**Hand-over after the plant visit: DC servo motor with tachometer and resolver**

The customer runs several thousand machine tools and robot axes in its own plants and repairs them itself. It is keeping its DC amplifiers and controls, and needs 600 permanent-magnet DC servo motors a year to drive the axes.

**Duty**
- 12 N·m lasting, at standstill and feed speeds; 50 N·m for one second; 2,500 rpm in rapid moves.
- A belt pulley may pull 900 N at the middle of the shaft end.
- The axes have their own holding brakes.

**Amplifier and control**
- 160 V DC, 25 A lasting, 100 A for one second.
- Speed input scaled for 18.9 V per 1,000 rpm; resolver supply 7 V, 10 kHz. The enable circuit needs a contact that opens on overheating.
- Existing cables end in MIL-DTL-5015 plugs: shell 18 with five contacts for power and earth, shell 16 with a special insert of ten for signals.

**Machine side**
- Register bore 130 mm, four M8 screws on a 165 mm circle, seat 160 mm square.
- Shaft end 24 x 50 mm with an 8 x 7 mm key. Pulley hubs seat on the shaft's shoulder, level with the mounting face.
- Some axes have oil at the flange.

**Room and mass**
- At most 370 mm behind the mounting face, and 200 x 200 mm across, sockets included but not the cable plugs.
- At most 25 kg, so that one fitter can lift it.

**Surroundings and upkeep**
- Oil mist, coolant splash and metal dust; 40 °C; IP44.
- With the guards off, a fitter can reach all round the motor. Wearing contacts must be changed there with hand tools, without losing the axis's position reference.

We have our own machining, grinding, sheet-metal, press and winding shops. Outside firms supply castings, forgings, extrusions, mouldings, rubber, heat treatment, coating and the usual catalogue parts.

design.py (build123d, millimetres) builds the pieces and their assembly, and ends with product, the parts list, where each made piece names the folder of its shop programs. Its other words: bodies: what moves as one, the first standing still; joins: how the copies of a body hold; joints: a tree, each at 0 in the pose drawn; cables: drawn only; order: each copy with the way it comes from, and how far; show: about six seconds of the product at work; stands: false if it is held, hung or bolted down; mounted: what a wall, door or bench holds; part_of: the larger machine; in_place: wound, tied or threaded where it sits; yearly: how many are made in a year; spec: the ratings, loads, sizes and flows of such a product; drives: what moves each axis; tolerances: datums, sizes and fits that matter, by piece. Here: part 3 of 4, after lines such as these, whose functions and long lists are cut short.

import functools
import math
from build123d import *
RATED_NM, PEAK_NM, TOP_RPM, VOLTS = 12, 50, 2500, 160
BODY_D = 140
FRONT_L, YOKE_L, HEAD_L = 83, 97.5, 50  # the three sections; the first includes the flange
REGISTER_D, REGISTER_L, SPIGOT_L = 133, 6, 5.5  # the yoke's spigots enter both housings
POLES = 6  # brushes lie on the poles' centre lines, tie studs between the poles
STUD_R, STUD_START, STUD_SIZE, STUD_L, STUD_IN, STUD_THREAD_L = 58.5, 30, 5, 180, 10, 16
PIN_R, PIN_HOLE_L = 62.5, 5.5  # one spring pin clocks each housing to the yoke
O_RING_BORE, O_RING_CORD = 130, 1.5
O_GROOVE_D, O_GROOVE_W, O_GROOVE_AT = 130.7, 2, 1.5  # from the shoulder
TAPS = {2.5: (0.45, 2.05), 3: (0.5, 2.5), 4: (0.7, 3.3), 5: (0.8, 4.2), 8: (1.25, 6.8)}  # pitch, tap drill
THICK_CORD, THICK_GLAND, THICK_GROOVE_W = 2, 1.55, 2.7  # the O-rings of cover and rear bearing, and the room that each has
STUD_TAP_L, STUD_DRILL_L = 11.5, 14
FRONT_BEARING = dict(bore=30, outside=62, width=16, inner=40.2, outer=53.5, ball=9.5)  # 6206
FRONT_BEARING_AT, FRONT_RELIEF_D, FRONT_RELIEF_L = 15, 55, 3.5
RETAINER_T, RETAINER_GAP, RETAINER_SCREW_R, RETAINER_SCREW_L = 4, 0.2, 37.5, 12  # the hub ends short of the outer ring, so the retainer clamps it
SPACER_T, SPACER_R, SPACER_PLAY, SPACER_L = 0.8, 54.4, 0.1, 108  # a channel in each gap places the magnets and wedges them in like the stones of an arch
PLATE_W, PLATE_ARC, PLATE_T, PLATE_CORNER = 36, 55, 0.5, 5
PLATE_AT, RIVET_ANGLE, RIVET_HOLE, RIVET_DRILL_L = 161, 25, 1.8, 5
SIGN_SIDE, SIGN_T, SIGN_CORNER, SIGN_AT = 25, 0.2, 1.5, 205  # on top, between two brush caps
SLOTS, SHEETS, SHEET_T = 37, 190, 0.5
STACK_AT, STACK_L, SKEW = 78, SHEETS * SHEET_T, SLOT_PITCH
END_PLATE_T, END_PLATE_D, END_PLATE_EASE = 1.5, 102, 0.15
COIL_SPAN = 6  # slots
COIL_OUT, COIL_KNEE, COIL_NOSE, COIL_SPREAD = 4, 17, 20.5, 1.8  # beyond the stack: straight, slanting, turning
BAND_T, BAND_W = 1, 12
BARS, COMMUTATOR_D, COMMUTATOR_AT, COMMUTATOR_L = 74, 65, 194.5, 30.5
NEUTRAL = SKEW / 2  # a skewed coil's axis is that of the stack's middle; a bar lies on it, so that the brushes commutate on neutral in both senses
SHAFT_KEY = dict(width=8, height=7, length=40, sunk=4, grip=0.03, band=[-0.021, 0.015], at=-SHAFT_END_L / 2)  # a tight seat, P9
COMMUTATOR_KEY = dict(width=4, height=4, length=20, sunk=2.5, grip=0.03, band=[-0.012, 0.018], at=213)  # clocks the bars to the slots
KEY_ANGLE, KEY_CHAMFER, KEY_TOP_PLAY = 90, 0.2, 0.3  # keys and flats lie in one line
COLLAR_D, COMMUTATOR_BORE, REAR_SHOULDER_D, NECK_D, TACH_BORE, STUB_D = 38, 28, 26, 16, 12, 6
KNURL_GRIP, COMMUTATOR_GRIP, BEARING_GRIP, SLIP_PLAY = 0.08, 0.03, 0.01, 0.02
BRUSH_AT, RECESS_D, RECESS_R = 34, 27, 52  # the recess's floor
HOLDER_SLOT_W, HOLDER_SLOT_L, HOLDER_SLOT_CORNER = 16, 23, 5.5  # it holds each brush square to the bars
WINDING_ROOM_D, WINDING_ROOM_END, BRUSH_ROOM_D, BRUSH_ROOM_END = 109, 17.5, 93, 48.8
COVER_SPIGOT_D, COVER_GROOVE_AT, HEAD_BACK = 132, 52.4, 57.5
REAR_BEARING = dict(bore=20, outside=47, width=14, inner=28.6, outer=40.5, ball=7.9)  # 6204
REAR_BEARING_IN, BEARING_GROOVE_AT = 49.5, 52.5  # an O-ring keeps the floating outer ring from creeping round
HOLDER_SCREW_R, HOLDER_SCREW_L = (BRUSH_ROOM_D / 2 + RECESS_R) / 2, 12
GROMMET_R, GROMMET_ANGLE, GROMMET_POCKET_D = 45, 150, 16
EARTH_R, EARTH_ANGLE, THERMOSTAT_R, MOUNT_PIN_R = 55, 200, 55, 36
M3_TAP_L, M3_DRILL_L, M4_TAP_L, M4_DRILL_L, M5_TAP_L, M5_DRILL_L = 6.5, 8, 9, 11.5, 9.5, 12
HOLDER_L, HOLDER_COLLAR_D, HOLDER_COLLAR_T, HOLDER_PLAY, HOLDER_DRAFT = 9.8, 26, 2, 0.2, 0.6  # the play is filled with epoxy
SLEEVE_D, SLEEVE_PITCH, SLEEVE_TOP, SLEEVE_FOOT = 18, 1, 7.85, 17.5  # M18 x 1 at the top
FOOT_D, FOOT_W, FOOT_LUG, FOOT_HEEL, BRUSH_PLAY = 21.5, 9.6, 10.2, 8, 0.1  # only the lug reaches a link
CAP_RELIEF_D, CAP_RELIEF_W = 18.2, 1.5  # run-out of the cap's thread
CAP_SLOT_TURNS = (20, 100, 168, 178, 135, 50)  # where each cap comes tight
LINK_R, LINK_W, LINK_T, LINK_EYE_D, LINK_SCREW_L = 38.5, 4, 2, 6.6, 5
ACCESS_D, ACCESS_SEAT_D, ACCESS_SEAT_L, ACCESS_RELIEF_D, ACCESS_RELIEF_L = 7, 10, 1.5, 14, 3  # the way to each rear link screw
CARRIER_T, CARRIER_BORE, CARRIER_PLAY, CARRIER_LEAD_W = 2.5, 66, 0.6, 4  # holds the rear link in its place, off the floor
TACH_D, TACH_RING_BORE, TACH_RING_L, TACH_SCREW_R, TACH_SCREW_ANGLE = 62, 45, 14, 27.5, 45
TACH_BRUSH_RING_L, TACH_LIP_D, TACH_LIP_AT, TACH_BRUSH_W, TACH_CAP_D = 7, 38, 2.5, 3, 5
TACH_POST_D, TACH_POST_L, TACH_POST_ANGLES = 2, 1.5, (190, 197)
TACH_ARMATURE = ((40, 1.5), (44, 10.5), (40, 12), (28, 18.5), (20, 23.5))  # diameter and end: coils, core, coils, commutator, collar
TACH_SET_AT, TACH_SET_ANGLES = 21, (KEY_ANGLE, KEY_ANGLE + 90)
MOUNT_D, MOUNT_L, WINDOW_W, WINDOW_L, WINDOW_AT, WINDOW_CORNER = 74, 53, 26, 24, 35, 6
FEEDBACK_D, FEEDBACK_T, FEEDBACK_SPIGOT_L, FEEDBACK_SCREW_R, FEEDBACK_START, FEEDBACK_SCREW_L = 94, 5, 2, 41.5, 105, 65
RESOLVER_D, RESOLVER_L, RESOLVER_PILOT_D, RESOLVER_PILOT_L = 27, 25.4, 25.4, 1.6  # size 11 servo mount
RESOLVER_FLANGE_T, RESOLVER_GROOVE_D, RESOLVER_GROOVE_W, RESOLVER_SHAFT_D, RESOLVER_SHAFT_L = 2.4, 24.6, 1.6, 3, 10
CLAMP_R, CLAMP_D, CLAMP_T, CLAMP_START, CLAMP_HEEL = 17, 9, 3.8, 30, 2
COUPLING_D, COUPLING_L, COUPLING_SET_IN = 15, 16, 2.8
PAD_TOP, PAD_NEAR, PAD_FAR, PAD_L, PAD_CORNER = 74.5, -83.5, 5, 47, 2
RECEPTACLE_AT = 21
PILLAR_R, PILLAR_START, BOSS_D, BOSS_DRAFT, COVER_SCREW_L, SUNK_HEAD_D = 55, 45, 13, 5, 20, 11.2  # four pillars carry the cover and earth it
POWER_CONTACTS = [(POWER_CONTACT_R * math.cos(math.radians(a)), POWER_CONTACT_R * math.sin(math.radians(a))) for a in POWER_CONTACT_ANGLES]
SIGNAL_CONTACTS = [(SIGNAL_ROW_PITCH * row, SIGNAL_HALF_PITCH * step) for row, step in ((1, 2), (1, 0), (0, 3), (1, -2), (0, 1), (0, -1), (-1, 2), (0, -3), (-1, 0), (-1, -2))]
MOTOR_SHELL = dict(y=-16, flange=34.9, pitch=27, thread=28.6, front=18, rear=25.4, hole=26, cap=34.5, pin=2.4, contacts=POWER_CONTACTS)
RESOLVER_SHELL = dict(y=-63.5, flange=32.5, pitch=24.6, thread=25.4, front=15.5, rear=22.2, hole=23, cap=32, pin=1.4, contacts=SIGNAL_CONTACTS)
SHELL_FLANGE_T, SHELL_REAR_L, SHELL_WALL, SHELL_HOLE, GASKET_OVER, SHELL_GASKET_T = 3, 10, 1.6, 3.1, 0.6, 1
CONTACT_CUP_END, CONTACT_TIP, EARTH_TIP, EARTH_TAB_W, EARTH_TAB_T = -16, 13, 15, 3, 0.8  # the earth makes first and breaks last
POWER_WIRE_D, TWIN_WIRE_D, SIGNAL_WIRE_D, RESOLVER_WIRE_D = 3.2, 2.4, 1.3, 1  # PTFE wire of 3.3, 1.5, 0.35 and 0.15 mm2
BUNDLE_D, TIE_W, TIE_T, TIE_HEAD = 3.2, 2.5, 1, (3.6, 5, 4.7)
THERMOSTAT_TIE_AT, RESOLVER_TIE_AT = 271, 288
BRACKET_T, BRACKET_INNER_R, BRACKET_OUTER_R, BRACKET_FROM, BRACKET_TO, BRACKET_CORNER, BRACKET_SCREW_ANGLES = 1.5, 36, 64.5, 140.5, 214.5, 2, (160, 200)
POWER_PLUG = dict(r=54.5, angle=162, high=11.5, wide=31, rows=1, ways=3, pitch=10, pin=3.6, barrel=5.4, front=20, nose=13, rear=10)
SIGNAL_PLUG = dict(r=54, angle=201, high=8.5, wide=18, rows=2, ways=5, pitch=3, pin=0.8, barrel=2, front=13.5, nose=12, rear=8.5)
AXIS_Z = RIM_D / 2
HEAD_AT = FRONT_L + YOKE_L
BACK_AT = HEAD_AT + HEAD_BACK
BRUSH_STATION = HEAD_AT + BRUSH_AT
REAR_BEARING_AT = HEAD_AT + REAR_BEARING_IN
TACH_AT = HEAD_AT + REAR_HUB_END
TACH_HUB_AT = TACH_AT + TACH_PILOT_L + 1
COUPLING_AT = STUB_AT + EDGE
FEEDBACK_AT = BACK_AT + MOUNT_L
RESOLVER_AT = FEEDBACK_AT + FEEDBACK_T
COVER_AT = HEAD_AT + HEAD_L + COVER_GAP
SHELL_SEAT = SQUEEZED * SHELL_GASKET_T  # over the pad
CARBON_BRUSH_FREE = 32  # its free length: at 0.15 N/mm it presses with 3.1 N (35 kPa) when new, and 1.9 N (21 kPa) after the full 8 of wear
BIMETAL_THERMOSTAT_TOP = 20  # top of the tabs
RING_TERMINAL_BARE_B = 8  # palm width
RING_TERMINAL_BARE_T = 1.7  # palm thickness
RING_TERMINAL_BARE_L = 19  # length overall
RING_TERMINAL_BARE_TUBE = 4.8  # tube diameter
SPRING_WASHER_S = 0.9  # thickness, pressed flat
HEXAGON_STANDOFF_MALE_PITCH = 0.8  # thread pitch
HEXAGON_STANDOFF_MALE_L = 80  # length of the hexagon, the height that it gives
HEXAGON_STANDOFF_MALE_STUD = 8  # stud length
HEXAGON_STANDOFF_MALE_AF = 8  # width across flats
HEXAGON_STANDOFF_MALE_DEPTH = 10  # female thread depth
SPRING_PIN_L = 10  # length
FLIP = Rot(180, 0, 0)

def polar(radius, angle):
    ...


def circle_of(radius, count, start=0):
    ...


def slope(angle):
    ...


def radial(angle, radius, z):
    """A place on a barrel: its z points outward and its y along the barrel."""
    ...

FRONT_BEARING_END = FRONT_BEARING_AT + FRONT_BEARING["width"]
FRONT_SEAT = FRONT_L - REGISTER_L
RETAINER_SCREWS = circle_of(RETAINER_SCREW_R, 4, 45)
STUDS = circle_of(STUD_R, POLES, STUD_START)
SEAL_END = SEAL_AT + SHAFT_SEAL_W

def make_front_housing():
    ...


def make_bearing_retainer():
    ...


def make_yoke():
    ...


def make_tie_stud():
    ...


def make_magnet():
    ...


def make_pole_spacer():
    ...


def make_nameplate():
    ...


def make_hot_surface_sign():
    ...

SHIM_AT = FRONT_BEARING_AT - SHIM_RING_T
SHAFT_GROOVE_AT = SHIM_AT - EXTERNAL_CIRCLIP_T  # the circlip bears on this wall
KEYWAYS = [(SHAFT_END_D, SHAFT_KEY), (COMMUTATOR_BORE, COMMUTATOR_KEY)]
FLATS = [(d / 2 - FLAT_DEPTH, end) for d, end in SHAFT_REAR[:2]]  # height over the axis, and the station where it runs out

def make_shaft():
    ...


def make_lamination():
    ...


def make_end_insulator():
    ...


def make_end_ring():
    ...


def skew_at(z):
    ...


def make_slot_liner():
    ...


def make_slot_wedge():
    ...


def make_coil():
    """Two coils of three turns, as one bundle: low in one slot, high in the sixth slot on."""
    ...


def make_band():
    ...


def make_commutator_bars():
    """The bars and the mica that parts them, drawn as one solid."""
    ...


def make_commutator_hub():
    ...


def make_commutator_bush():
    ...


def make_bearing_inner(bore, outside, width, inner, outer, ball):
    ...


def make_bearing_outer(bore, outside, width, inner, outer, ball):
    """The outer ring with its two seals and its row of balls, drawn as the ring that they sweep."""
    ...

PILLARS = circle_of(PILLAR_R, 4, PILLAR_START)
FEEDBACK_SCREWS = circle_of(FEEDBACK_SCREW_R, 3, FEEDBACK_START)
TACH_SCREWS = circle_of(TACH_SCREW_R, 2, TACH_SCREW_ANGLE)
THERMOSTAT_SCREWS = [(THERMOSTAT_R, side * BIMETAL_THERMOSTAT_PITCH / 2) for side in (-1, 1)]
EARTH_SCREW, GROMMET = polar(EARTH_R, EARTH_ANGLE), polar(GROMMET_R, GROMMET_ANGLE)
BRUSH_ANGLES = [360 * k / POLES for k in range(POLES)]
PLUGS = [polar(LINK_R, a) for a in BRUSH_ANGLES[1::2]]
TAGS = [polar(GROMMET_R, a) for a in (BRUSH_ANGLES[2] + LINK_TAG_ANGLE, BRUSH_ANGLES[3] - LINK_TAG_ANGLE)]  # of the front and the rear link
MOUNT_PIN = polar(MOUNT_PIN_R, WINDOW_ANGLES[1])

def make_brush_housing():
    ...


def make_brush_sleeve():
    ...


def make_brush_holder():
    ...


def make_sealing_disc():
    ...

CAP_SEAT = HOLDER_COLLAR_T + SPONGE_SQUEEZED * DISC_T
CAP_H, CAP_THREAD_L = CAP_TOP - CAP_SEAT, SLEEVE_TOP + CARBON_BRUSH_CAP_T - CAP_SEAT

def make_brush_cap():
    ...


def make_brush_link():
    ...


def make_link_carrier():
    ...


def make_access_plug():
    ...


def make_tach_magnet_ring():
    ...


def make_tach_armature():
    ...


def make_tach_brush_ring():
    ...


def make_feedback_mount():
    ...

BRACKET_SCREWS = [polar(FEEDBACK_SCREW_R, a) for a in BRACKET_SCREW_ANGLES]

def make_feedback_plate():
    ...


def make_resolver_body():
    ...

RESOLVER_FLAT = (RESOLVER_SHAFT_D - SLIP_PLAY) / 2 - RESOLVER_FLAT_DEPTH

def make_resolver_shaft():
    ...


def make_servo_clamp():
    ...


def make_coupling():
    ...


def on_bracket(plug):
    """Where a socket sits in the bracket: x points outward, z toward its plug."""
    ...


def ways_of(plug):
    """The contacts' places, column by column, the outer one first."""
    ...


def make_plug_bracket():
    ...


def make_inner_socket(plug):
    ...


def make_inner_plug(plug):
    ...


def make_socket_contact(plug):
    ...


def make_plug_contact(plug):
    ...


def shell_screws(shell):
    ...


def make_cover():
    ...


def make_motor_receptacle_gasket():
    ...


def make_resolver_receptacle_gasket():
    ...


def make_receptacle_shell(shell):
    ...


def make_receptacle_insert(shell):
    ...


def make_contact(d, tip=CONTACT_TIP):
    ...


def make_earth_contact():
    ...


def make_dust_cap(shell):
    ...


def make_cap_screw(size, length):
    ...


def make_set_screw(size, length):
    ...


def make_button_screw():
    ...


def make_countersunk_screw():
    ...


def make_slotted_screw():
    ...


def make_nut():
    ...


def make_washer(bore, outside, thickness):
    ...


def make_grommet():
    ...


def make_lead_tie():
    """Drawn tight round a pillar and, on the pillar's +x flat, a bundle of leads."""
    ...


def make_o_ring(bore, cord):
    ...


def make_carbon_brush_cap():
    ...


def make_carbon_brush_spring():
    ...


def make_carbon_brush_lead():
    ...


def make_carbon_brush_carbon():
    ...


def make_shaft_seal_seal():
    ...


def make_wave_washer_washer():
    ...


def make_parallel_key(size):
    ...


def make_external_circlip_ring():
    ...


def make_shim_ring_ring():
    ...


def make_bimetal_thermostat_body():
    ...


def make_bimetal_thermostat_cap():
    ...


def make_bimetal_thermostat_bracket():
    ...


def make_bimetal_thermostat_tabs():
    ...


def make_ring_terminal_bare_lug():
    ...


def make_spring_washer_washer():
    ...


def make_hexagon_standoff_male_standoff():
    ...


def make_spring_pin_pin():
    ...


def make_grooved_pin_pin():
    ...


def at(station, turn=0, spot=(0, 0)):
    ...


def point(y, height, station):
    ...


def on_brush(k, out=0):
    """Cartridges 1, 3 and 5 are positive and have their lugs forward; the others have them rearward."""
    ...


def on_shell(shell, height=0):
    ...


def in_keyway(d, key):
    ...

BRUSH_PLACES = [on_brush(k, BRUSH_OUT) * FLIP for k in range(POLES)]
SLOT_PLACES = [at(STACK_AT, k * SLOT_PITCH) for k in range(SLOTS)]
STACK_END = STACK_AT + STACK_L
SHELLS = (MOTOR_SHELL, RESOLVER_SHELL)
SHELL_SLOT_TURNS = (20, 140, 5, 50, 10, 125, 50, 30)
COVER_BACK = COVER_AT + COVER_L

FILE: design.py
THERMOSTAT_PLACE = at(BACK_AT, 90, (THERMOSTAT_R, 0))
EARTH_WASHER_T, STUD_WASHER_T, THERMOSTAT_EAR_TOP = 0.5, 1, 0.7
EARTH_PLACE = at(BACK_AT, EARTH_ANGLE - 90, EARTH_SCREW)
EARTH_WASHER_TOP = RING_TERMINAL_BARE_T + EARTH_WASHER_T
PILLAR_TURN = PILLAR_START + 90  # the lower two have a flat for their leads
RESOLVER_TIE, THERMOSTAT_TIE = at(RESOLVER_TIE_AT, PILLAR_TURN, PILLARS[2]), at(THERMOSTAT_TIE_AT, PILLAR_TURN, PILLARS[3])
POWER_PLACE, SIGNAL_PLACE = [at(RESOLVER_AT + BRACKET_T) * on_bracket(plug) for plug in (POWER_PLUG, SIGNAL_PLUG)]
COVER_RING_BORE = COVER_SPIGOT_D - 2 * THICK_CORD
TACH_BRUSH_AT = TACH_AT + TACH_RING_L
SET_SCREW_L = 4

if __name__ == "__main__":
    magnet, spacer, lamination, end_insulator, end_ring = make_magnet(), make_pole_spacer(), make_lamination(), make_end_insulator(), make_end_ring()
    liner, wedge, coil, band = make_slot_liner(), make_slot_wedge(), make_coil(), make_band()
    sleeve, holder, disc, cap, link = make_brush_sleeve(), make_brush_holder(), make_sealing_disc(), make_brush_cap(), make_brush_link()
    carbon, spring, shunt, contact_disc = make_carbon_brush_carbon(), make_carbon_brush_spring(), make_carbon_brush_lead(), make_carbon_brush_cap()
    stud, nut, stud_washer = make_tie_stud(), make_nut(), make_washer(5.3, 10, STUD_WASHER_T)
    pillar, cover_screw, plate_screw = make_hexagon_standoff_male_standoff(), make_countersunk_screw(), make_cap_screw(4, FEEDBACK_SCREW_L)
    m3x6, m3x10, m3x12, m3x20 = [make_cap_screw(3, length) for length in (6, 10, 12, 20)]
    holder_screw, hub_screw, slotted = make_set_screw(3, HOLDER_SCREW_L), make_set_screw(3, SET_SCREW_L), make_slotted_screw()
    link_screw, retainer_screw, access_plug, lead_tie = make_button_screw(), make_cap_screw(4, RETAINER_SCREW_L), make_access_plug(), make_lead_tie()
    o_ring, pin, rivet, clamp = make_o_ring(O_RING_BORE, O_RING_CORD), make_spring_pin_pin(), make_grooved_pin_pin(), make_servo_clamp()
    heavy, light = make_contact(MOTOR_SHELL["pin"]), make_contact(RESOLVER_SHELL["pin"])
    power_pin, power_sleeve, signal_pin, signal_sleeve = make_socket_contact(POWER_PLUG), make_plug_contact(POWER_PLUG), make_socket_contact(SIGNAL_PLUG), make_plug_contact(SIGNAL_PLUG)
    assembly = Compound(children=[
        at(0) * make_front_housing(),  # Front housing-1
        at(SEAL_END) * FLIP * make_shaft_seal_seal(),  # Shaft seal-1
        at(FRONT_BEARING_AT) * make_bearing_outer(**FRONT_BEARING),  # Front bearing outer ring-1
        at(FRONT_BEARING_AT) * make_bearing_inner(**FRONT_BEARING),  # Front bearing inner ring-1
        at(FRONT_BEARING_END) * make_bearing_retainer(),  # Bearing retainer-1
        *[at(FRONT_BEARING_END + RETAINER_T, 0, p) * retainer_screw for p in RETAINER_SCREWS],  # Retainer screw
        at(SHIM_AT) * make_shim_ring_ring(),  # Shim ring-1
        at(SHAFT_GROOVE_AT) * make_external_circlip_ring(),  # Shaft circlip-1
        at(FRONT_L) * make_yoke(),  # Yoke-1
        *[at(STACK_AT, a) * magnet for a in BRUSH_ANGLES],  # Magnet
        *[at(STACK_AT, a + STUD_START) * Pos(SPACER_R, 0) * spacer for a in BRUSH_ANGLES],  # Pole spacer
        *[at(s) * o_ring for s in (FRONT_L - O_GROOVE_AT - O_GROOVE_W / 2, HEAD_AT + O_GROOVE_AT + O_GROOVE_W / 2)],  # Housing O-ring
        *[at(s + SPRING_PIN_L / 2, 0, p) * pin for s, p in ((FRONT_SEAT, (PIN_R, 0)), (HEAD_AT + REGISTER_L, (PIN_R, 0)), (BACK_AT, MOUNT_PIN))],  # Locating pin
        *[at(FRONT_SEAT - STUD_IN, 0, p) * stud for p in STUDS],  # Tie stud
        *[at(BACK_AT, 0, p) * stud_washer for p in STUDS],  # Stud washer
        *[at(BACK_AT + STUD_WASHER_T, 0, p) * nut for p in STUDS],  # Stud nut
        at(PLATE_AT) * make_nameplate(),  # Nameplate-1
        *[at(0) * radial(90 + side * RIVET_ANGLE, BODY_D / 2 + PLATE_T, PLATE_AT) * rivet for side in (-1, 1)],  # Drive rivet
        at(SIGN_AT) * make_hot_surface_sign(),  # Hot surface sign-1
        at(0) * make_shaft(),  # Shaft-1
        in_keyway(*KEYWAYS[0]) * make_parallel_key(SHAFT_KEY),  # Shaft key-1
        in_keyway(*KEYWAYS[1]) * make_parallel_key(COMMUTATOR_KEY),  # Commutator key-1
        *[place * end_ring for place in (at(STACK_AT - END_PLATE_T) * FLIP, at(STACK_END + END_PLATE_T))],  # End ring
        *[at(STACK_AT + z, skew_at(z + END_PLATE_T / 2)) * end_insulator for z in (-END_PLATE_T, STACK_L)],  # End insulator
        *[at(STACK_AT + k * SHEET_T, skew_at((k + 0.5) * SHEET_T)) * lamination for k in range(SHEETS)],  # Armature lamination
        *[place * liner for place in SLOT_PLACES],  # Slot liner
        *[place * coil for place in SLOT_PLACES],  # Armature coil
        *[place * wedge for place in SLOT_PLACES],  # Slot wedge
        *[at(s) * band for s in (STACK_AT - COIL_KNEE, STACK_END + COIL_KNEE - BAND_W)],  # Winding band
        at(COMMUTATOR_AT, NEUTRAL) * make_commutator_bars(),  # Commutator bars-1
        at(COMMUTATOR_AT) * make_commutator_hub(),  # Commutator hub-1
        at(COMMUTATOR_AT) * make_commutator_bush(),  # Commutator bush-1
        at(REAR_BEARING_AT) * make_bearing_inner(**REAR_BEARING),  # Rear bearing inner ring-1
        at(REAR_BEARING_AT) * make_bearing_outer(**REAR_BEARING),  # Rear bearing outer ring-1

        at(REAR_BEARING_AT + REAR_BEARING["width"]) * make_wave_washer_washer(),  # Wave washer-1
        at(HEAD_AT + BEARING_GROOVE_AT + THICK_GROOVE_W / 2) * make_o_ring(REAR_BEARING["outside"], THICK_CORD),  # Bearing O-ring-1
        at(HEAD_AT) * make_brush_housing(),  # Brush housing-1
        *[on_brush(k) * sleeve for k in range(POLES)],  # Brush sleeve
        *[on_brush(k) * holder for k in range(POLES)],  # Brush holder
        *[at(BRUSH_STATION + (HOLDER_SLOT_L - HOLDER_PLAY) / 2 + HOLDER_SCREW_L, 0, p) * holder_screw for p in circle_of(HOLDER_SCREW_R, POLES)],  # Holder set screw
        *[place * carbon for place in BRUSH_PLACES],  # Carbon brush
        *[place * spring for place in BRUSH_PLACES],  # Brush spring
        *[place * shunt for place in BRUSH_PLACES],  # Brush shunt
        *[place * contact_disc for place in BRUSH_PLACES],  # Brush contact plate
        *[on_brush(k, HOLDER_COLLAR_T) * disc for k in range(POLES)],  # Sealing disc
        *[on_brush(k, CAP_SEAT) * Rot(0, 0, turn) * cap for k, turn in enumerate(CAP_SLOT_TURNS)],  # Brush cap
        at(BRUSH_STATION - FOOT_LUG - LINK_T, BRUSH_ANGLES[2]) * link,  # Brush link-1
        at(BRUSH_STATION + FOOT_LUG + LINK_T, BRUSH_ANGLES[3]) * FLIP * link,  # Brush link-2
        at(HEAD_AT + BRUSH_ROOM_END - CARRIER_T) * make_link_carrier(),  # Link carrier-1
        *[on_brush(k) * radial(90, FOOT_LUG + LINK_T, LINK_R - RECESS_R) * link_screw for k in range(POLES)],  # Link screw
        *[at(BACK_AT, 0, p) * access_plug for p in PLUGS],  # Access plug
        at(BACK_AT, 0, GROMMET) * make_grommet(),  # Lead grommet-1
        THERMOSTAT_PLACE * make_bimetal_thermostat_body(),  # Thermostat body-1
        THERMOSTAT_PLACE * make_bimetal_thermostat_cap(),  # Thermostat cap-1
        THERMOSTAT_PLACE * make_bimetal_thermostat_bracket(),  # Thermostat bracket-1
        THERMOSTAT_PLACE * make_bimetal_thermostat_tabs(),  # Thermostat tabs-1
        *[at(BACK_AT + THERMOSTAT_EAR_TOP, 0, p) * m3x6 for p in THERMOSTAT_SCREWS],  # Thermostat screw
        EARTH_PLACE * make_ring_terminal_bare_lug(),  # Earth terminal-1
        EARTH_PLACE * Pos(0, 0, RING_TERMINAL_BARE_T) * make_washer(4.3, 8, EARTH_WASHER_T),  # Earth washer-1
        EARTH_PLACE * Pos(0, 0, EARTH_WASHER_TOP) * make_spring_washer_washer(),  # Earth lock washer-1
        EARTH_PLACE * Pos(0, 0, EARTH_WASHER_TOP + SPRING_WASHER_S) * make_cap_screw(4, 10),  # Earth screw-1
        at(TACH_AT) * make_tach_magnet_ring(),  # Tachometer magnet ring-1
        at(TACH_HUB_AT) * make_tach_armature(),  # Tachometer armature-1
        at(TACH_BRUSH_AT) * make_tach_brush_ring(),  # Tachometer brush ring-1
        *[at(TACH_BRUSH_AT, 0, p) * m3x20 for p in TACH_SCREWS],  # Magnet ring screw
        *[at(TACH_BRUSH_AT + TACH_BRUSH_RING_L, 0, p) * m3x12 for p in circle_of(TACH_SCREW_R, 2, -TACH_SCREW_ANGLE)],  # Brush ring screw
        *[at(0) * radial(a, r + SET_SCREW_L, TACH_HUB_AT + TACH_SET_AT) * hub_screw for a, r in zip(TACH_SET_ANGLES, (FLATS[1][0], (TACH_BORE - SLIP_PLAY) / 2))],  # Hub set screw
        at(0) * radial(KEY_ANGLE, FLATS[0][0] + SET_SCREW_L, COUPLING_AT + COUPLING_SET_IN) * hub_screw,  # Hub set screw-3
        at(0) * radial(KEY_ANGLE, RESOLVER_FLAT + SET_SCREW_L, COUPLING_AT + COUPLING_L - COUPLING_SET_IN) * hub_screw,  # Hub set screw-4
        at(COUPLING_AT, KEY_ANGLE) * make_coupling(),  # Resolver coupling-1
        at(BACK_AT) * make_feedback_mount(),  # Feedback mount-1
        at(FEEDBACK_AT) * make_feedback_plate(),  # Feedback plate-1
        *[at(RESOLVER_AT, 0, p) * plate_screw for p in FEEDBACK_SCREWS],  # Feedback plate screw
        at(RESOLVER_AT) * make_resolver_body(),  # Resolver body-1
        at(RESOLVER_AT, KEY_ANGLE) * make_resolver_shaft(),  # Resolver shaft-1
        *[at(RESOLVER_AT, CLAMP_START + 120 * k) * Pos(CLAMP_R, 0) * clamp for k in range(3)],  # Servo clamp
        *[at(RESOLVER_AT + CLAMP_T, 0, p) * m3x10 for p in circle_of(CLAMP_R, 3, CLAMP_START)],  # Clamp screw
        at(RESOLVER_AT) * make_plug_bracket(),  # Plug bracket-1
        *[at(RESOLVER_AT + BRACKET_T, 0, p) * m3x6 for p in BRACKET_SCREWS],  # Bracket screw
        POWER_PLACE * make_inner_socket(POWER_PLUG),  # Power socket-1
        *[POWER_PLACE * Pos(*p) * power_pin for p in ways_of(POWER_PLUG)],  # Power socket contact
        POWER_PLACE * make_inner_plug(POWER_PLUG),  # Power plug-1
        *[POWER_PLACE * Pos(*p) * power_sleeve for p in ways_of(POWER_PLUG)],  # Power plug contact
        SIGNAL_PLACE * make_inner_socket(SIGNAL_PLUG),  # Signal socket-1
        *[SIGNAL_PLACE * Pos(*p) * signal_pin for p in ways_of(SIGNAL_PLUG)],  # Signal socket contact
        SIGNAL_PLACE * make_inner_plug(SIGNAL_PLUG),  # Signal plug-1
        *[SIGNAL_PLACE * Pos(*p) * signal_sleeve for p in ways_of(SIGNAL_PLUG)],  # Signal plug contact
        *[at(BACK_AT, PILLAR_TURN, p) * pillar for p in PILLARS],  # Cover pillar
        *[place * lead_tie for place in (THERMOSTAT_TIE, RESOLVER_TIE)],  # Signal lead tie
        at(HEAD_AT + COVER_GROOVE_AT + THICK_GROOVE_W / 2) * make_o_ring(COVER_RING_BORE, THICK_CORD),  # Cover O-ring-1
        at(COVER_AT) * make_cover(),  # Rear cover-1
        *[at(COVER_BACK, 0, p) * cover_screw for p in PILLARS],  # Cover screw
        on_shell(MOTOR_SHELL, -SHELL_SEAT) * make_motor_receptacle_gasket(),  # Motor receptacle gasket-1
        on_shell(MOTOR_SHELL) * make_receptacle_shell(MOTOR_SHELL),  # Motor receptacle shell-1
        on_shell(MOTOR_SHELL) * make_receptacle_insert(MOTOR_SHELL),  # Motor receptacle insert-1
        *[on_shell(MOTOR_SHELL) * Pos(*p) * heavy for p in POWER_CONTACTS[:-1]],  # Power contact
        on_shell(MOTOR_SHELL) * Pos(*POWER_CONTACTS[-1]) * make_earth_contact(),  # Earth contact-1
        on_shell(RESOLVER_SHELL, -SHELL_SEAT) * make_resolver_receptacle_gasket(),  # Resolver receptacle gasket-1
        on_shell(RESOLVER_SHELL) * make_receptacle_shell(RESOLVER_SHELL),  # Resolver receptacle shell-1
        on_shell(RESOLVER_SHELL) * make_receptacle_insert(RESOLVER_SHELL),  # Resolver receptacle insert-1
        *[on_shell(RESOLVER_SHELL) * Pos(*p) * light for p in SIGNAL_CONTACTS],  # Resolver contact
        *[on_shell(s, SHELL_FLANGE_T) * Pos(*p) * Rot(0, 0, turn) * slotted for (s, p), turn in zip([(s, p) for s in SHELLS for p in shell_screws(s)], SHELL_SLOT_TURNS)],  # Receptacle screw
        on_shell(MOTOR_SHELL, SHELL_FLANGE_T + MOTOR_SHELL["front"]) * make_dust_cap(MOTOR_SHELL),  # Motor dust cap-1
        on_shell(RESOLVER_SHELL, SHELL_FLANGE_T + RESOLVER_SHELL["front"]) * make_dust_cap(RESOLVER_SHELL),  # Resolver dust cap-1
    ])


# ---------------------------------------------------------------- Wiring

CUP_HEIGHT = PAD_TOP + SHELL_SEAT + CONTACT_CUP_END


def lead(d, colour, *corners):
    """A wire along corners (y, height over the axis, station), each bent to 3.3 diameters."""
    spots = [Vector(*point(*c)) for c in corners]
    ways = [(b - a).normalized() for a, b in zip(spots, spots[1:])]
    through = [(spots[0], ways[0])]
    for spot, before, after in zip(spots[1:-1], ways, ways[1:]):
        back = 3.3 * d * slope(before.get_angle(after) / 2)
        through += [(spot - before * back, before), (spot + after * back, after)]
    through.append((spots[-1], ways[-1]))
    return {"d": d, "finish": f"{colour} plastic", "through": [["frame", [round(v, 2) for v in p], [round(v, 3) for v in w]] for p, w in through]}


def up_to(shell, k, height):
    """The last two corners of a wire: under contact k, and its solder cup."""
    along, across = shell["contacts"][k]
    return [(shell["y"] + across, h, COVER_AT + RECEPTACLE_AT + along) for h in (height, CUP_HEIGHT)]


def beside(place, x, y=0, z=0):
    """A corner of a wire, given in a tie's, plug's or terminal's own coordinates."""
    spot = (place * Pos(x, y, z)).position
    return spot.Y, spot.Z - AXIS_Z, spot.X


def in_tie(tie, spot, *stations):
    return [(*beside(tie, (HEXAGON_STANDOFF_MALE_AF + BUNDLE_D) / 2 + spot[0], spot[1])[:2], s) for s in stations]


def into_socket(place, plug, k, station):
    """The last two corners of one of the motor's own leads: in front of way k, and its crimp."""
    crimp = beside(place, *ways_of(plug)[k], -plug["front"])
    return [(*crimp[:2], station), crimp]


def out_of_plug(place, plug, k, station, aside=0):
    """The first two corners of one of the cover's leads."""
    x, y = ways_of(plug)[k]
    crimp = beside(place, x, y + aside, plug["rear"])
    return [crimp, (*crimp[:2], station)]


def motor_lead(colour, k, link_at):
    """From a link's tag through the grommet to the power socket."""
    way = polar(GROMMET_R, GROMMET_ANGLE + (2 * k - 1) * 2.15)
    return lead(POWER_WIRE_D, colour, (*TAGS[k], link_at), (*TAGS[k], BACK_AT - 9.3), (*way, BACK_AT - 5.5), (*way, BACK_AT + 10), *into_socket(POWER_PLACE, POWER_PLUG, k, BACK_AT + 31))


def tach_lead(colour, angle, k, station):
    """From a post out through the mount's window to the signal socket."""
    return lead(SIGNAL_WIRE_D, colour, *[(*polar(r, angle), POST_AT) for r in (TACH_D / 2 + TACH_POST_L, MOUNT_D / 2 + 3)], *into_socket(SIGNAL_PLACE, SIGNAL_PLUG, k, station))


def thermostat_lead(side, k):
    """From a tab through the tie, and round under the feedback mount to the signal socket."""
    tab, station = (THERMOSTAT_R, 6 * side), THERMOSTAT_TIE_AT + 7 + side
    return lead(SIGNAL_WIRE_D, "yellow", (*tab, TAB_END), (*tab, TAB_END + 6 + side), *in_tie(THERMOSTAT_TIE, (side * 0.7, 0), TAB_END + 6 + side, station),
                (*polar(49, 270), station), (*polar(47.5, 225), station - 6), *into_socket(SIGNAL_PLACE, SIGNAL_PLUG, k, station - 7.5))


def resolver_lead(colour, n, spot, k):
    """From the resolver's side forward through the tie, and round into the signal socket; the lead of the last way turns first."""
    start, turn = RESOLVER_AT + 11 + 1.3 * n, RESOLVER_TIE_AT - 8 - 1.2 * (len(SIGNAL_CONTACTS) - 1 - k)
    return lead(RESOLVER_WIRE_D, colour, (*polar(RESOLVER_D / 2, 200), start), *in_tie(RESOLVER_TIE, polar(1.05, spot), start, turn), *into_socket(SIGNAL_PLACE, SIGNAL_PLUG, k, turn))


def power_tail(d, colour, k, aside, loop, station, height, contact):
    """From the power plug round a loop in the cover's bay, clear of the pillars' ends, to the motor receptacle."""
    start, (under, cup) = out_of_plug(POWER_PLACE, POWER_PLUG, k, LOOP_AT, aside), up_to(MOTOR_SHELL, contact, height)
    return lead(d, colour, *start, (*loop, LOOP_AT), (*loop, station), (-56, height, station), (*under[:2], station), under, cup)


def signal_tail(colour, k):
    """From the signal plug round a loop in the cover's bay to the resolver receptacle."""
    under, cup = up_to(RESOLVER_SHELL, k, 50)
    start = out_of_plug(SIGNAL_PLACE, SIGNAL_PLUG, k, LOOP_AT - 7 + 2 * (k % 2))
    loop = under[0] - 14, start[0][1]
    return lead(SIGNAL_WIRE_D, colour, *start, (*loop, start[1][2]), (*loop, under[2]), under, cup)


TAB_END, POST_AT, LOOP_AT = BACK_AT + BIMETAL_THERMOSTAT_TOP, TACH_BRUSH_AT + TACH_BRUSH_RING_L / 2, 318.5
EARTH_OUT = [beside(EARTH_PLACE, RING_TERMINAL_BARE_L - RING_TERMINAL_BARE_B / 2 + x, 0, RING_TERMINAL_BARE_TUBE / 2) for x in (0, 11)]
EARTH_COLOUR, TWIN = "#8fb329", TWIN_WIRE_D / 2 + 0.05
SIGNAL_COLOURS = ("white", "black", "yellow", "yellow", "red", "black", "yellow", "blue", "white", "brown")  # tachometer, thermostat, reference, sine, cosine
CABLES = [
    motor_lead("green", 0, BRUSH_STATION - FOOT_LUG),
    motor_lead("orange", 1, BRUSH_STATION + FOOT_LUG + LINK_T),
    lead(POWER_WIRE_D, EARTH_COLOUR, *EARTH_OUT, *into_socket(POWER_PLACE, POWER_PLUG, 2, BACK_AT + 31)),
    tach_lead(SIGNAL_COLOURS[0], TACH_POST_ANGLES[1], 0, POST_AT - 4),
    tach_lead(SIGNAL_COLOURS[1], TACH_POST_ANGLES[0], 1, POST_AT),
    thermostat_lead(-1, 2),
    thermostat_lead(1, 3),
    *[resolver_lead(SIGNAL_COLOURS[k], n, spot, k) for n, (spot, k) in enumerate(((240, 5), (300, 9), (180, 4), (0, 8), (120, 6), (60, 7)))],
    power_tail(TWIN_WIRE_D, "green", 0, -TWIN, (-68, 31.3), 286.5, 51, 0),
    power_tail(TWIN_WIRE_D, "green", 0, TWIN, (-69, 28.7), 283.5, 48, 1),
    power_tail(TWIN_WIRE_D, "orange", 1, -TWIN, (-72, 20.3), 280.5, 51, 2),
    power_tail(TWIN_WIRE_D, "orange", 1, TWIN, (-73, 17.7), 277.5, 48, 3),
    power_tail(POWER_WIRE_D, EARTH_COLOUR, 2, 0, (-77, 8), 274, 48, 4),
    *[signal_tail(colour, k) for k, colour in enumerate(SIGNAL_COLOURS)],
]


# ---------------------------------------------------------------- Product


def copies(name, count):
    return [f"{name}-{k + 1}" for k in range(count)]


def made(folder, material, finish, **more):
    return {"folder": folder, "material": material, "finish": finish, **more}


def bought(name, material, finish, grams, **more):
    return {"bought": name, "material": material, "finish": finish, "grams": grams, **more}


def locked(name):
    """A screw set with medium-strength thread lock, which a hand key undoes."""
    return {"bought": f"{name}, thread lock"}


def thread(male, d, start, end, pitch=None):
    return {"male": male, "d": d, "pitch": pitch or TAPS[d][0], "from": list(start), "to": list(end)}


def put(names, way, travel, **more):
    return {"put": [names] if isinstance(names, str) else names, "from": list(way), "travel": travel, **more}


def outward(angle, length=1):
    return [0, *polar(length, angle)]


def seat(d, z, band, **more):
    """The tolerance of a round seat."""
    return {"at": [d / 2, 0, z], "size": band, **more}


def level(d, z, band):
    """The tolerance of a face's place along the axis."""
    return {"at": [0, -d / 2, z], "place": band}


FRONT, REAR, TOP = (-1, 0, 0), (1, 0, 0), (0, 0, 1)
SKEWED = {"lead": STACK_L * 360 / SKEW, "at": point(0, 0, 0)}
PAINT = "#3b3a3c paint"
BEARING_6206, BEARING_6204 = [f"deep groove ball bearing {name}, FKM seals, polyurea grease for 160 C" for name in ("6206-2RS C3, 30 x 62 x 16", "6204-2RS C3, 20 x 47 x 14")]
BRUSH = f"motor carbon brush 6.5 x 13.5 x 16, with cap and spring of 0.15 N/mm, free length {CARBON_BRUSH_FREE}"
BRUSH_PARTS = ("Carbon brush", "Brush spring", "Brush shunt", "Brush contact plate")
COMMUTATOR = "moulded commutator 65 x 30.5, 74 bars, on a steel bush, bore 28 H6 with a keyway of 4 under a mica"
TACH = "frameless DC tachometer generator, 4 poles, 18.9 V per 1000 rpm, bore 12, cartridge brushes"
RESOLVER = "brushless resolver size 11, servo mount, 7 V 10 kHz, shaft with a flat"
THERMOSTAT = "bimetal disc thermostat, 100 C, opens when hot, 10 A"
TIE = "cable tie 2.5 x 100, ETFE, 150 C, 80 N"
MOTOR_PLUG = "box mount receptacle MS3102 18-11P, 5 contacts size 12 (23 A each), one of them a leading earth bonded to the shell"
RESOLVER_PLUG = "box mount receptacle MS3102 16A-10P, 10 contacts size 18"
INNER_POWER, INNER_SIGNAL = "3 ways, pitch 10, 50 A, 600 V, 125 C", "2 x 5 ways, pitch 3, 5 A, 125 C"
POWER_SOCKET, SIGNAL_SOCKET = [f"keyed snap-in panel socket with crimp pins, {rating}" for rating in (INNER_POWER, INNER_SIGNAL)]
POWER_MATE, SIGNAL_MATE = [f"keyed latching plug with crimp contacts, {rating}" for rating in (INNER_POWER, INNER_SIGNAL)]
LAMINATIONS, LINERS, COILS, WEDGES = copies("Armature lamination", SHEETS), copies("Slot liner", SLOTS), copies("Armature coil", SLOTS), copies("Slot wedge", SLOTS)
MIDDLE_SHEET = LAMINATIONS[SHEETS // 2]

product = {
    "name": "DC servo motor with tachometer and resolver",
    "yearly": 600,
    "part_of": "machine tool or robot axis",
    "stands": False,
    "mounted": ["Front housing-1"],
    "pieces": {
        "Front housing": made("front_housing", "aluminium A356", PAINT, threads=[thread(False, STUD_SIZE, (*p, FRONT_SEAT), (*p, FRONT_SEAT - STUD_TAP_L)) for p in STUDS]),
        "Yoke": made("yoke", "mild steel S235", PAINT),
        "Pole spacer": made("pole_spacer", "stainless steel 304", "stainless steel"),
        "Bearing retainer": made("bearing_retainer", "mild steel S235", "zinc steel"),
        "Brush housing": made("brush_housing", "aluminium A356", PAINT),
        "Rear cover": made("rear_cover", "aluminium A356", PAINT),
        "Nameplate": made("nameplate", "aluminium 5052-H32", "#2335b4 paint"),
        "Shaft": made("shaft", "steel C45", "bright steel"),
        "Tie stud": made("tie_stud", "steel C45", "zinc steel", threads=[thread(True, STUD_SIZE, (0, 0, z), (0, 0, z + STUD_THREAD_L)) for z in (0, STUD_L - STUD_THREAD_L)]),
        "Armature lamination": made("armature_lamination", "electrical steel M400-50A", "steel"),
        "End insulator": made("end_insulator", "phenolic laminate", "#6f9a5c plastic"),  # a glass-cloth grade, for the winding's heat
        "End ring": made("end_ring", "free-cutting steel 11SMnPb30", "zinc steel"),
        "Brush sleeve": made("brush_sleeve", "brass C360", "brass", threads=[thread(True, SLEEVE_D, (0, 0, SLEEVE_TOP), (0, 0, HOLDER_COLLAR_T), SLEEVE_PITCH)]),
        "Brush holder": made("brush_holder", "bakelite", "#26221f plastic"),
        "Brush cap": made("brush_cap", "bakelite", "#2a292a plastic", threads=[thread(False, SLEEVE_D, (0, 0, 0), (0, 0, CAP_THREAD_L - CAP_RELIEF_W), SLEEVE_PITCH)]),
        "Sealing disc": made("sealing_disc", "foam", "black rubber"),
        "Brush link": made("brush_link", "copper", "#3c6fb0 paint"),
        "Link carrier": made("link_carrier", "phenolic laminate", "#6f9a5c plastic"),
        "Feedback mount": made("feedback_mount", "aluminium 6061-T6", "aluminium"),
        "Feedback plate": made("feedback_plate", "aluminium 6061-T6", "aluminium"),
        "Plug bracket": made("plug_bracket", "aluminium 5052-H32", "aluminium"),
        "Motor receptacle gasket": made("motor_receptacle_gasket", "rubber NBR", "black rubber"),
        "Resolver receptacle gasket": made("resolver_receptacle_gasket", "rubber NBR", "black rubber"),
        "Magnet": bought("samarium cobalt arc magnet, 18 MGOe, 4.5 x 42 degrees x 95", "samarium cobalt", "#8d8f94 metal", 144),
        "Armature coil": bought("enamelled copper wire 1.6 mm, class H, wound in place", "copper", "copper", 39),
        "Slot liner": bought("aramid slot insulation paper 0.2 mm", "aramid paper", "#efe6cf plastic", 0.6, flexible=True),
        "Slot wedge": bought("glass laminate slot wedge 0.8 x 4.7", "glass laminate", "#c9a64a plastic", 0.65, flexible=True),
        "Winding band": bought("resin glass banding tape 12 mm, wound in place", "glass tape", "#a9a862 plastic", 7),
        "Commutator bars": bought(COMMUTATOR, "copper", "copper", 330),
        "Commutator hub": bought(COMMUTATOR, "phenolic", "#4a3226 plastic", 62),
        "Commutator bush": bought(COMMUTATOR, "steel", "steel", 122),
        "Front bearing inner ring": bought(BEARING_6206, "bearing steel", "bright steel", 68),
        "Front bearing outer ring": bought(BEARING_6206, "bearing steel", "bright steel", 132),
        "Rear bearing inner ring": bought(BEARING_6204, "bearing steel", "bright steel", 33),
        "Rear bearing outer ring": bought(BEARING_6204, "bearing steel", "bright steel", 73),
        "Shaft seal": bought("rotary shaft seal 30 x 47 x 7, type A, FKM, 200 C", "rubber FKM", "#5a3b2e rubber", 17),
        "Shaft circlip": bought("shaft circlip DIN 471 30 x 1.5, groove 28.6 x 1.6", "spring steel", "blackened spring steel", 3.2),
        "Shim ring": bought("shim ring 30 x 42 x 1, steel, DIN 988", "steel strip, cold rolled", "steel", 5.3),
        "Wave washer": bought("wave spring washer for bearing 6204, 46.6 x 39.2 x 0.6, 90 N", "spring steel", "bright steel", 2.3, flexible=True),
        "Shaft key": bought("parallel key DIN6885 A 8 x 7 x 40, steel C45", "steel C45", "bright steel", 16.8),
        "Commutator key": bought("parallel key DIN6885 A 4 x 4 x 20, steel C45", "steel C45", "bright steel", 2.4),
        "Housing O-ring": {"bought": f"ORING {O_RING_BORE}x{O_RING_CORD}"},
        "Cover O-ring": {"bought": f"ORING {COVER_RING_BORE}x{THICK_CORD}"},
        "Bearing O-ring": bought(f"O-ring {REAR_BEARING['outside']} x {THICK_CORD}, FKM 75, 200 C", "rubber FKM", "#5a3b2e rubber", 0.9),
        "Locating pin": bought("slotted spring pin ISO 8752 3 x 10, heavy duty, 6.32 kN", "spring steel", "oiled spring steel", 0.33, flexible=True),
        "Drive rivet": bought("grooved pin 1.6 x 4, round head, steel, ISO 8746", "mild steel", "zinc steel", 0.09),
        "Hot surface sign": bought(f"self-adhesive hot-surface sign ISO 7010 W017, side {SIGN_SIDE}, polyester, oil-resistant, 150 C", "polyester", "#f2c218 plastic", 0.08),
        "Carbon brush": bought(BRUSH, "carbon graphite", "black", 2.32),
        "Brush spring": bought(BRUSH, "stainless spring steel", "steel", 0.35, flexible=True),
        "Brush shunt": bought(BRUSH, "copper rope", "copper", 0.19),
        "Brush contact plate": bought(BRUSH, "brass", "brass", 0.58),
        "Lead grommet": bought("easy-fit silicone grommet for a 10 mm hole, bore 7, 3 mm panel, 200 C", "silicone", "#8c3b2e rubber", 0.5, flexible=True),
        "Access plug": bought(f"flanged silicone blanking plug for a {ACCESS_D} mm hole, 200 C", "silicone", "#8c3b2e rubber", 0.35),
        "Thermostat body": bought(THERMOSTAT, "phenolic", "black plastic", 2.4),
        "Thermostat cap": bought(THERMOSTAT, "aluminium", "aluminium", 0.8),
        "Thermostat bracket": bought(THERMOSTAT, "zinc steel", "zinc steel", 1.5),
        "Thermostat tabs": bought(THERMOSTAT, "tinned brass", "tin", 1.4),
        "Earth terminal": bought("bare ring terminal 4 mm2, M4", "copper, tinned", "tin", 1.7),
        "Earth lock washer": bought("spring lock washer M4, DIN 127 B, 4.1 x 7.6 x 0.9", "zinc steel", "zinc steel", 0.186),
        "Cover pillar": bought("male-female hexagon standoff M5 x 80 + 8, 8 across flats, steel, thread lock", "zinc steel", "zinc steel", 34,
                               threads=[thread(True, 5, (0, 0, -1.5 * HEXAGON_STANDOFF_MALE_PITCH), (0, 0, -HEXAGON_STANDOFF_MALE_STUD)),
                                        thread(False, 5, (0, 0, HEXAGON_STANDOFF_MALE_L), (0, 0, HEXAGON_STANDOFF_MALE_L - HEXAGON_STANDOFF_MALE_DEPTH))]),
        "Signal lead tie": bought(TIE, "ETFE", "#3f9fd0 plastic", 0.3, flexible=True),
        "Tachometer magnet ring": bought(TACH, "steel", "blackened steel", 125, threads=[thread(False, 3, (*p, TACH_RING_L), (*p, TACH_RING_L - M3_TAP_L)) for p in circle_of(TACH_SCREW_R, 2, -TACH_SCREW_ANGLE)]),
        "Tachometer armature": bought(TACH, "steel", "copper", 105, threads=[thread(False, 3, (*polar(TACH_ARMATURE[-1][0] / 2, a), TACH_SET_AT), (*polar(TACH_BORE / 2, a), TACH_SET_AT)) for a in TACH_SET_ANGLES]),
        "Tachometer brush ring": bought(TACH, "phenolic", "#5b3a24 plastic", 17),
        "Resolver body": bought(RESOLVER, "stainless steel", "stainless steel", 83),
        "Resolver shaft": bought(RESOLVER, "stainless steel", "bright steel", 1.8),
        "Resolver coupling": bought("helical beam shaft coupling 15 x 16, bores 6 and 3, for 0.25 of parallel offset", "aluminium", "aluminium", 6,
                                    threads=[thread(False, 3, (COUPLING_D / 2, 0, z), (d / 2, 0, z)) for d, z in ((STUB_D, COUPLING_SET_IN), (RESOLVER_SHAFT_D, COUPLING_L - COUPLING_SET_IN))]),
        "Servo clamp": bought("synchro mounting clamp for size 11, M3", "stainless steel", "stainless steel", 1.5),
        "Power socket": bought(POWER_SOCKET, "PBT", "black plastic", 7),
        "Power socket contact": bought(POWER_SOCKET, "copper", "tin", 2.5),
        "Power plug": bought(POWER_MATE, "PBT", "black plastic", 5),
        "Power plug contact": bought(POWER_MATE, "copper", "tin", 2.5),
        "Signal socket": bought(SIGNAL_SOCKET, "PBT", "black plastic", 2.2),
        "Signal socket contact": bought(SIGNAL_SOCKET, "brass", "tin", 0.2),
        "Signal plug": bought(SIGNAL_MATE, "PBT", "black plastic", 1.4),
        "Signal plug contact": bought(SIGNAL_MATE, "brass", "tin", 0.2),
        "Motor receptacle shell": bought(MOTOR_PLUG, "aluminium", PAINT, 22),
        "Motor receptacle insert": bought(MOTOR_PLUG, "phenolic", "#27456e plastic", 7),
        "Power contact": bought(MOTOR_PLUG, "brass", "silver", 1.3),
        "Earth contact": bought(MOTOR_PLUG, "brass", "silver", 1.5),
        "Resolver receptacle shell": bought(RESOLVER_PLUG, "aluminium", PAINT, 17),
        "Resolver receptacle insert": bought(RESOLVER_PLUG, "phenolic", "#27456e plastic", 5),
        "Resolver contact": bought(RESOLVER_PLUG, "brass", "silver", 0.5),
        "Motor dust cap": bought("push-on dust cap for 1 1/8-18 UNEF", "LDPE", "#e03c30 plastic", 1.9),
        "Resolver dust cap": bought("push-on dust cap for 1-20 UNEF", "LDPE", "#525154 plastic", 1.7),
        "Receptacle screw": bought("slotted pan head screw ISO 1580 M2.5x8, thread lock", "steel", PAINT, 0.5, threads=[thread(True, 2.5, (0, 0, 0), (0, 0, -8))]),
        "Stud nut": {"bought": "ISO7040 M5"},
        "Stud washer": {"bought": "ISO7089 M5"},
        "Earth screw": {"bought": "ISO4762 M4x10"},
        "Earth washer": bought("small plain washer ISO 7092 M4, 4.3 x 8 x 0.5", "zinc steel", "zinc steel", 0.14),
        "Cover screw": locked(f"ISO10642 M5x{COVER_SCREW_L}"),
        "Feedback plate screw": locked(f"ISO4762 M4x{FEEDBACK_SCREW_L}"),
        "Retainer screw": locked(f"ISO4762 M4x{RETAINER_SCREW_L}"),
        "Bracket screw": locked("ISO4762 M3x6"),
        "Magnet ring screw": locked("ISO4762 M3x20"),
        "Brush ring screw": locked("ISO4762 M3x12"),
        "Clamp screw": locked("ISO4762 M3x10"),
        "Thermostat screw": locked("ISO4762 M3x6"),
        "Holder set screw": locked(f"ISO4026 M3x{HOLDER_SCREW_L}"),
        "Link screw": locked(f"ISO7380 M3x{LINK_SCREW_L}"),
        "Hub set screw": locked(f"ISO4026 M3x{SET_SCREW_L}"),
    },
    "bodies": {
        "frame": [],
        "rotor": ["Shaft-1", "Shaft key-1", "Commutator key-1", "Shaft circlip-1", "Shim ring-1", "Front bearing inner ring-1", "Rear bearing inner ring-1", *copies("End ring", 2), *copies("End insulator", 2),
                  *LAMINATIONS, *LINERS, *COILS, *WEDGES, *copies("Winding band", 2), "Commutator bars-1", "Commutator hub-1", "Commutator bush-1", "Tachometer armature-1", *copies("Hub set screw", 4),
                  "Resolver coupling-1", "Resolver shaft-1"],
    },

    "joins": [
        *[[name, "Shaft-1", "press"] for name in (*LAMINATIONS, *copies("End ring", 2), "Commutator bush-1", "Front bearing inner ring-1", "Rear bearing inner ring-1", "Shaft key-1", "Commutator key-1")],
        *[[name, MIDDLE_SHEET, "glue"] for name in LINERS],
        *[[name, liner, "glue"] for name, liner in zip(WEDGES, LINERS)],
        *[[name, LINERS[(k + COIL_SPAN // 2) % SLOTS], "glue"] for k, name in enumerate(COILS)],
        *[[name, "Commutator bars-1", "solder"] for name in COILS],  # with solder that melts at 300 C
        *[[name, COILS[0], "tie"] for name in copies("Winding band", 2)],
        ["End insulator-1", LAMINATIONS[0], "glue"], ["End insulator-2", LAMINATIONS[-1], "glue"],
        *[[name, "Yoke-1", "glue"] for name in (*copies("Magnet", POLES), *copies("Pole spacer", POLES))],
        ["Shaft circlip-1", "Shaft-1", "snap"], ["Lead grommet-1", "Brush housing-1", "snap"],
        ["Shaft seal-1", "Front housing-1", "press"], ["Front bearing outer ring-1", "Front housing-1", "press"],
        ["Locating pin-1", "Front housing-1", "press"], *[[name, "Brush housing-1", "press"] for name in ("Locating pin-2", "Locating pin-3", *copies("Access plug", 3))],
        *[[name, "Yoke-1", "press"] for name in copies("Drive rivet", 2)],
        ["Hot surface sign-1", "Brush housing-1", "glue"],
        *[[f"Brush holder-{k}", f"Brush sleeve-{k}", "overmould"] for k in range(1, POLES + 1)],
        *[[name, "Brush housing-1", "glue"] for name in copies("Brush holder", POLES)],  # epoxy seals each slot; the set screw holds when it is hot
        ["Link carrier-1", "Brush link-2", "glue"],
        *[[f"{kind} {part}-1", host, "snap"] for kind in ("Power", "Signal") for part, host in (("socket", "Plug bracket-1"), ("plug", f"{kind} socket-1"))],
        ["Signal lead tie-1", "Cover pillar-4", "tie"], ["Signal lead tie-2", "Cover pillar-3", "tie"],
        ["Motor dust cap-1", "Motor receptacle shell-1", "press"], ["Resolver dust cap-1", "Resolver receptacle shell-1", "press"],  # pushed on by hand; drawn as stretched
    ],
    "joints": [{"name": "shaft", "type": "hinge", "on": "frame", "moves": "rotor", "at": point(0, 0, FRONT_BEARING_AT), "axis": list(REAR)}],
    "drives": [{"joint": "shaft", "by": ["Yoke-1", "Armature coil-1"], "rated": RATED_NM, "peak": PEAK_NM, "speed": 6 * TOP_RPM, "brake": False}],
    # Armature rail: 160 V DC from the outside four-quadrant amplifier, 22 A lasting and 96 A for a second; that cabinet holds the fuses and the stop circuit.
    #   Motor receptacle -> power plug -> green -> front link -> brushes 1, 3, 5 -> commutator and winding -> brushes 2, 4, 6 -> rear link -> orange. A brush bears 10.5 A.
    #   Each pole has two size 12 contacts, each on a 1.5 mm2 wire of its own: 11 A lasting of their 23 A, and a second at the peak warms them by 5 K.
    #   The winding has 0.16 ohm cold and gives 144 V at top speed. At a stall 156 W from winding and brushes leave through yoke and flange: housing 90 C, winding 150 C.
    # Earth: 3.3 mm2 like the live leads, from a leading size 12 contact through the power plug to a screw of its own. Bare spigots, studs and pillars earth yoke, flange and cover.
    # Tachometer: its own 18.9 V per 1000 rpm, 15 mA at most; black and white to the signal plug, for the amplifier's speed input.
    # Thermostat: 24 V, 0.1 A from the amplifier's enable circuit; two yellow leads to the signal plug. It guards against slow overload and lost cooling, and then opens with
    #   the winding at 170 C. It is too slow for a jammed axis: there the amplifier's I2t limit guards the winding, set to 22 A rms, 20 minutes' time constant, 96 A for a second.
    # Resolver: 7 V, 10 kHz, 50 mA from the machine control; reference, sine and cosine pairs to the signal plug. There is no brake and no fan.
    # All ten signals leave by the resolver receptacle, apart from the armature's current. The cover's leads are long enough to be unplugged with the cover 100 off.
    # Pairs are twisted, and soldered ends are sleeved; drawn as plain wires
    "cables": CABLES,
    "order": [
        # The sheets are stacked on a mandrel, against a bar that lies in one slot and gives them their skew
        {"group": "core", "steps": [{"put": [LAMINATIONS[0]]}, *[put(name, REAR, 2) for name in LAMINATIONS[1:]]]},
        {"group": "armature", "steps": [
            {"put": ["Shaft-1"]},
            # The core is pressed on at one stroke; the fixture holds the skew bar, and takes the shaft by the commutator's keyway
            *[put(name, REAR, 220) for name in ("End ring-1", "End insulator-1", "@core", "End insulator-2", "End ring-2")],
            put("Commutator key-1", TOP, 10), put(["Commutator bush-1", "Commutator hub-1", "Commutator bars-1"], REAR, 90),
            put(LINERS, FRONT, 100, **SKEWED),
            *[{"put": [name], "in_place": "wound"} for name in COILS],
            put(WEDGES, FRONT, 120, **SKEWED),
            {"put": copies("Winding band", 2), "in_place": "wound"},  # then the armature is varnished, baked, skimmed at the commutator and balanced; not listed as steps
            put(["Rear bearing inner ring-1", "Rear bearing outer ring-1"], REAR, 60),
        ]},
        {"group": "field", "steps": [
            {"put": ["Yoke-1"]},
            # Each magnet is laid unmagnetised on wet epoxy, against the step; the field is magnetised when it has cured
            *[{"put": [f"Magnet-{k + 1}"], "path": [outward(a, -2), [-105, 0, 0]]} for k, a in enumerate(BRUSH_ANGLES)],
            put(copies("Pole spacer", POLES), FRONT, 115),
            put("Housing O-ring-1", FRONT, 10), put("Housing O-ring-2", REAR, 10),  # stretched over the spigots
        ]},
        # A holder is moulded round its sleeve, not slid onto it
        *[{"group": f"cartridge {k + 1}", "steps": [{"put": [f"Brush sleeve-{k + 1}"]}, put(f"Brush holder-{k + 1}", outward(a), 20)]} for k, a in enumerate(BRUSH_ANGLES)],
        {"group": "rear link", "steps": [{"put": ["Link carrier-1"]}, put("Brush link-2", FRONT, 5)]},
        {"group": "brush head", "steps": [
            {"put": ["Brush housing-1"]},
            put("Lead grommet-1", REAR, 10),
            put("@rear link", FRONT, 50),
            *[put(f"@cartridge {k + 1}", outward(a), 40) for k, a in enumerate(BRUSH_ANGLES)],
            put(copies("Link screw", POLES)[1::2], REAR, 20), put(copies("Access plug", 3), REAR, 10),
            put("Brush link-1", FRONT, 30), put(copies("Link screw", POLES)[::2], FRONT, 30),
            put(copies("Holder set screw", POLES), REAR, 15),  # while the epoxy is still wet
            put("Locating pin-2", FRONT, 15), put("Locating pin-3", REAR, 15),
            put("Wave washer-1", FRONT, 70), put("Bearing O-ring-1", FRONT, 60),
        ]},
        {"group": "resolver", "steps": [
            {"put": ["Resolver body-1", "Resolver shaft-1"]},
            put("Resolver coupling-1", FRONT, 10),
            put("Hub set screw-4", outward(KEY_ANGLE), 10),
        ]},
        {"group": "cover", "steps": [
            {"put": ["Rear cover-1"]},
            put(["Motor receptacle gasket-1", "Resolver receptacle gasket-1"], TOP, 10),
            # The receptacles are soldered on the bench; their leads go in through the pad, and their crimped ends are then clicked into the plugs
            put(["Motor receptacle shell-1", "Motor receptacle insert-1", *copies("Power contact", 4), "Earth contact-1"], TOP, 25),
            put(["Resolver receptacle shell-1", "Resolver receptacle insert-1", *copies("Resolver contact", 10)], TOP, 25),
            put(copies("Receptacle screw", 8), TOP, 25),
        ]},
        {"put": ["Front housing-1"]},
        put(["Front bearing outer ring-1", "Front bearing inner ring-1"], REAR, 75),  # into the warmed housing
        put("Bearing retainer-1", REAR, 60), put(copies("Retainer screw", 4), REAR, 65),
        put("Locating pin-1", REAR, 15),
        put("@armature", REAR, 140),
        put("Shim ring-1", FRONT, 70), put("Shaft circlip-1", FRONT, 70), put("Shaft seal-1", FRONT, 65),
        put(copies("Tie stud", POLES), REAR, 15),  # set with thread lock
        # A fixture holds the armature between its centres and leads field and brush head down on two rails; a 0.5 slip sheet round the core guards the magnets
        put("@field", REAR, 215),
        put("@brush head", REAR, 110),
        put(copies("Stud washer", POLES), REAR, 15), put(copies("Stud nut", POLES), REAR, 15),
        *[put([f"{part}-{k + 1}" for part in BRUSH_PARTS], outward(a), 40) for k, a in enumerate(BRUSH_ANGLES)],
        *[put(f"{part}-{k + 1}", outward(a), 20) for k, a in enumerate(BRUSH_ANGLES) for part in ("Sealing disc", "Brush cap")],  # the caps with 0.5 N m
        put(["Thermostat cap-1", "Thermostat body-1", "Thermostat bracket-1", "Thermostat tabs-1"], REAR, 50),
        put(copies("Thermostat screw", 2), REAR, 25),
        *[put(f"Earth {part}-1", REAR, 20) for part in ("terminal", "washer", "lock washer", "screw")],
        put("Tachometer magnet ring-1", REAR, 40), put(copies("Magnet ring screw", 2), REAR, 30),
        put("Tachometer armature-1", REAR, 35), *[put(f"Hub set screw-{k + 1}", outward(a), 10) for k, a in enumerate(TACH_SET_ANGLES)],
        put("Tachometer brush ring-1", REAR, 25), put(copies("Brush ring screw", 2), REAR, 20),
        put("Feedback mount-1", REAR, 55), put("Feedback plate-1", REAR, 10), put(copies("Feedback plate screw", 3), REAR, 70),
        put("@resolver", REAR, 25), put("Hub set screw-3", outward(KEY_ANGLE), 40),
        *[put(f"Servo clamp-{k + 1}", outward(CLAMP_START + 120 * k), 8) for k in range(3)],
        put(copies("Clamp screw", 3), REAR, 35),
        put("Plug bracket-1", REAR, 30), put(copies("Bracket screw", 2), REAR, 30),
        put(["Power socket-1", *copies("Power socket contact", 3)], REAR, 30), put(["Signal socket-1", *copies("Signal socket contact", 10)], REAR, 30),
        put(copies("Cover pillar", 4), REAR, 15),  # with high-strength thread lock, so that they stay when the cover's screws come out
        {"put": copies("Signal lead tie", 2), "in_place": "tied"},
        put("Cover O-ring-1", REAR, 95),
        put(["Power plug-1", *copies("Power plug contact", 3)], REAR, 25), put(["Signal plug-1", *copies("Signal plug contact", 10)], REAR, 25),  # with the cover held just off the motor
        put("@cover", REAR, 100), put(copies("Cover screw", 4), REAR, 25),
        put("Nameplate-1", TOP, 10), *[put(f"Drive rivet-{k + 1}", outward(90 + side * RIVET_ANGLE), 8) for k, side in enumerate((-1, 1))],
        put("Hot surface sign-1", TOP, 10),
        put("Shaft key-1", TOP, 10), put(["Motor dust cap-1", "Resolver dust cap-1"], TOP, 15),
    ],
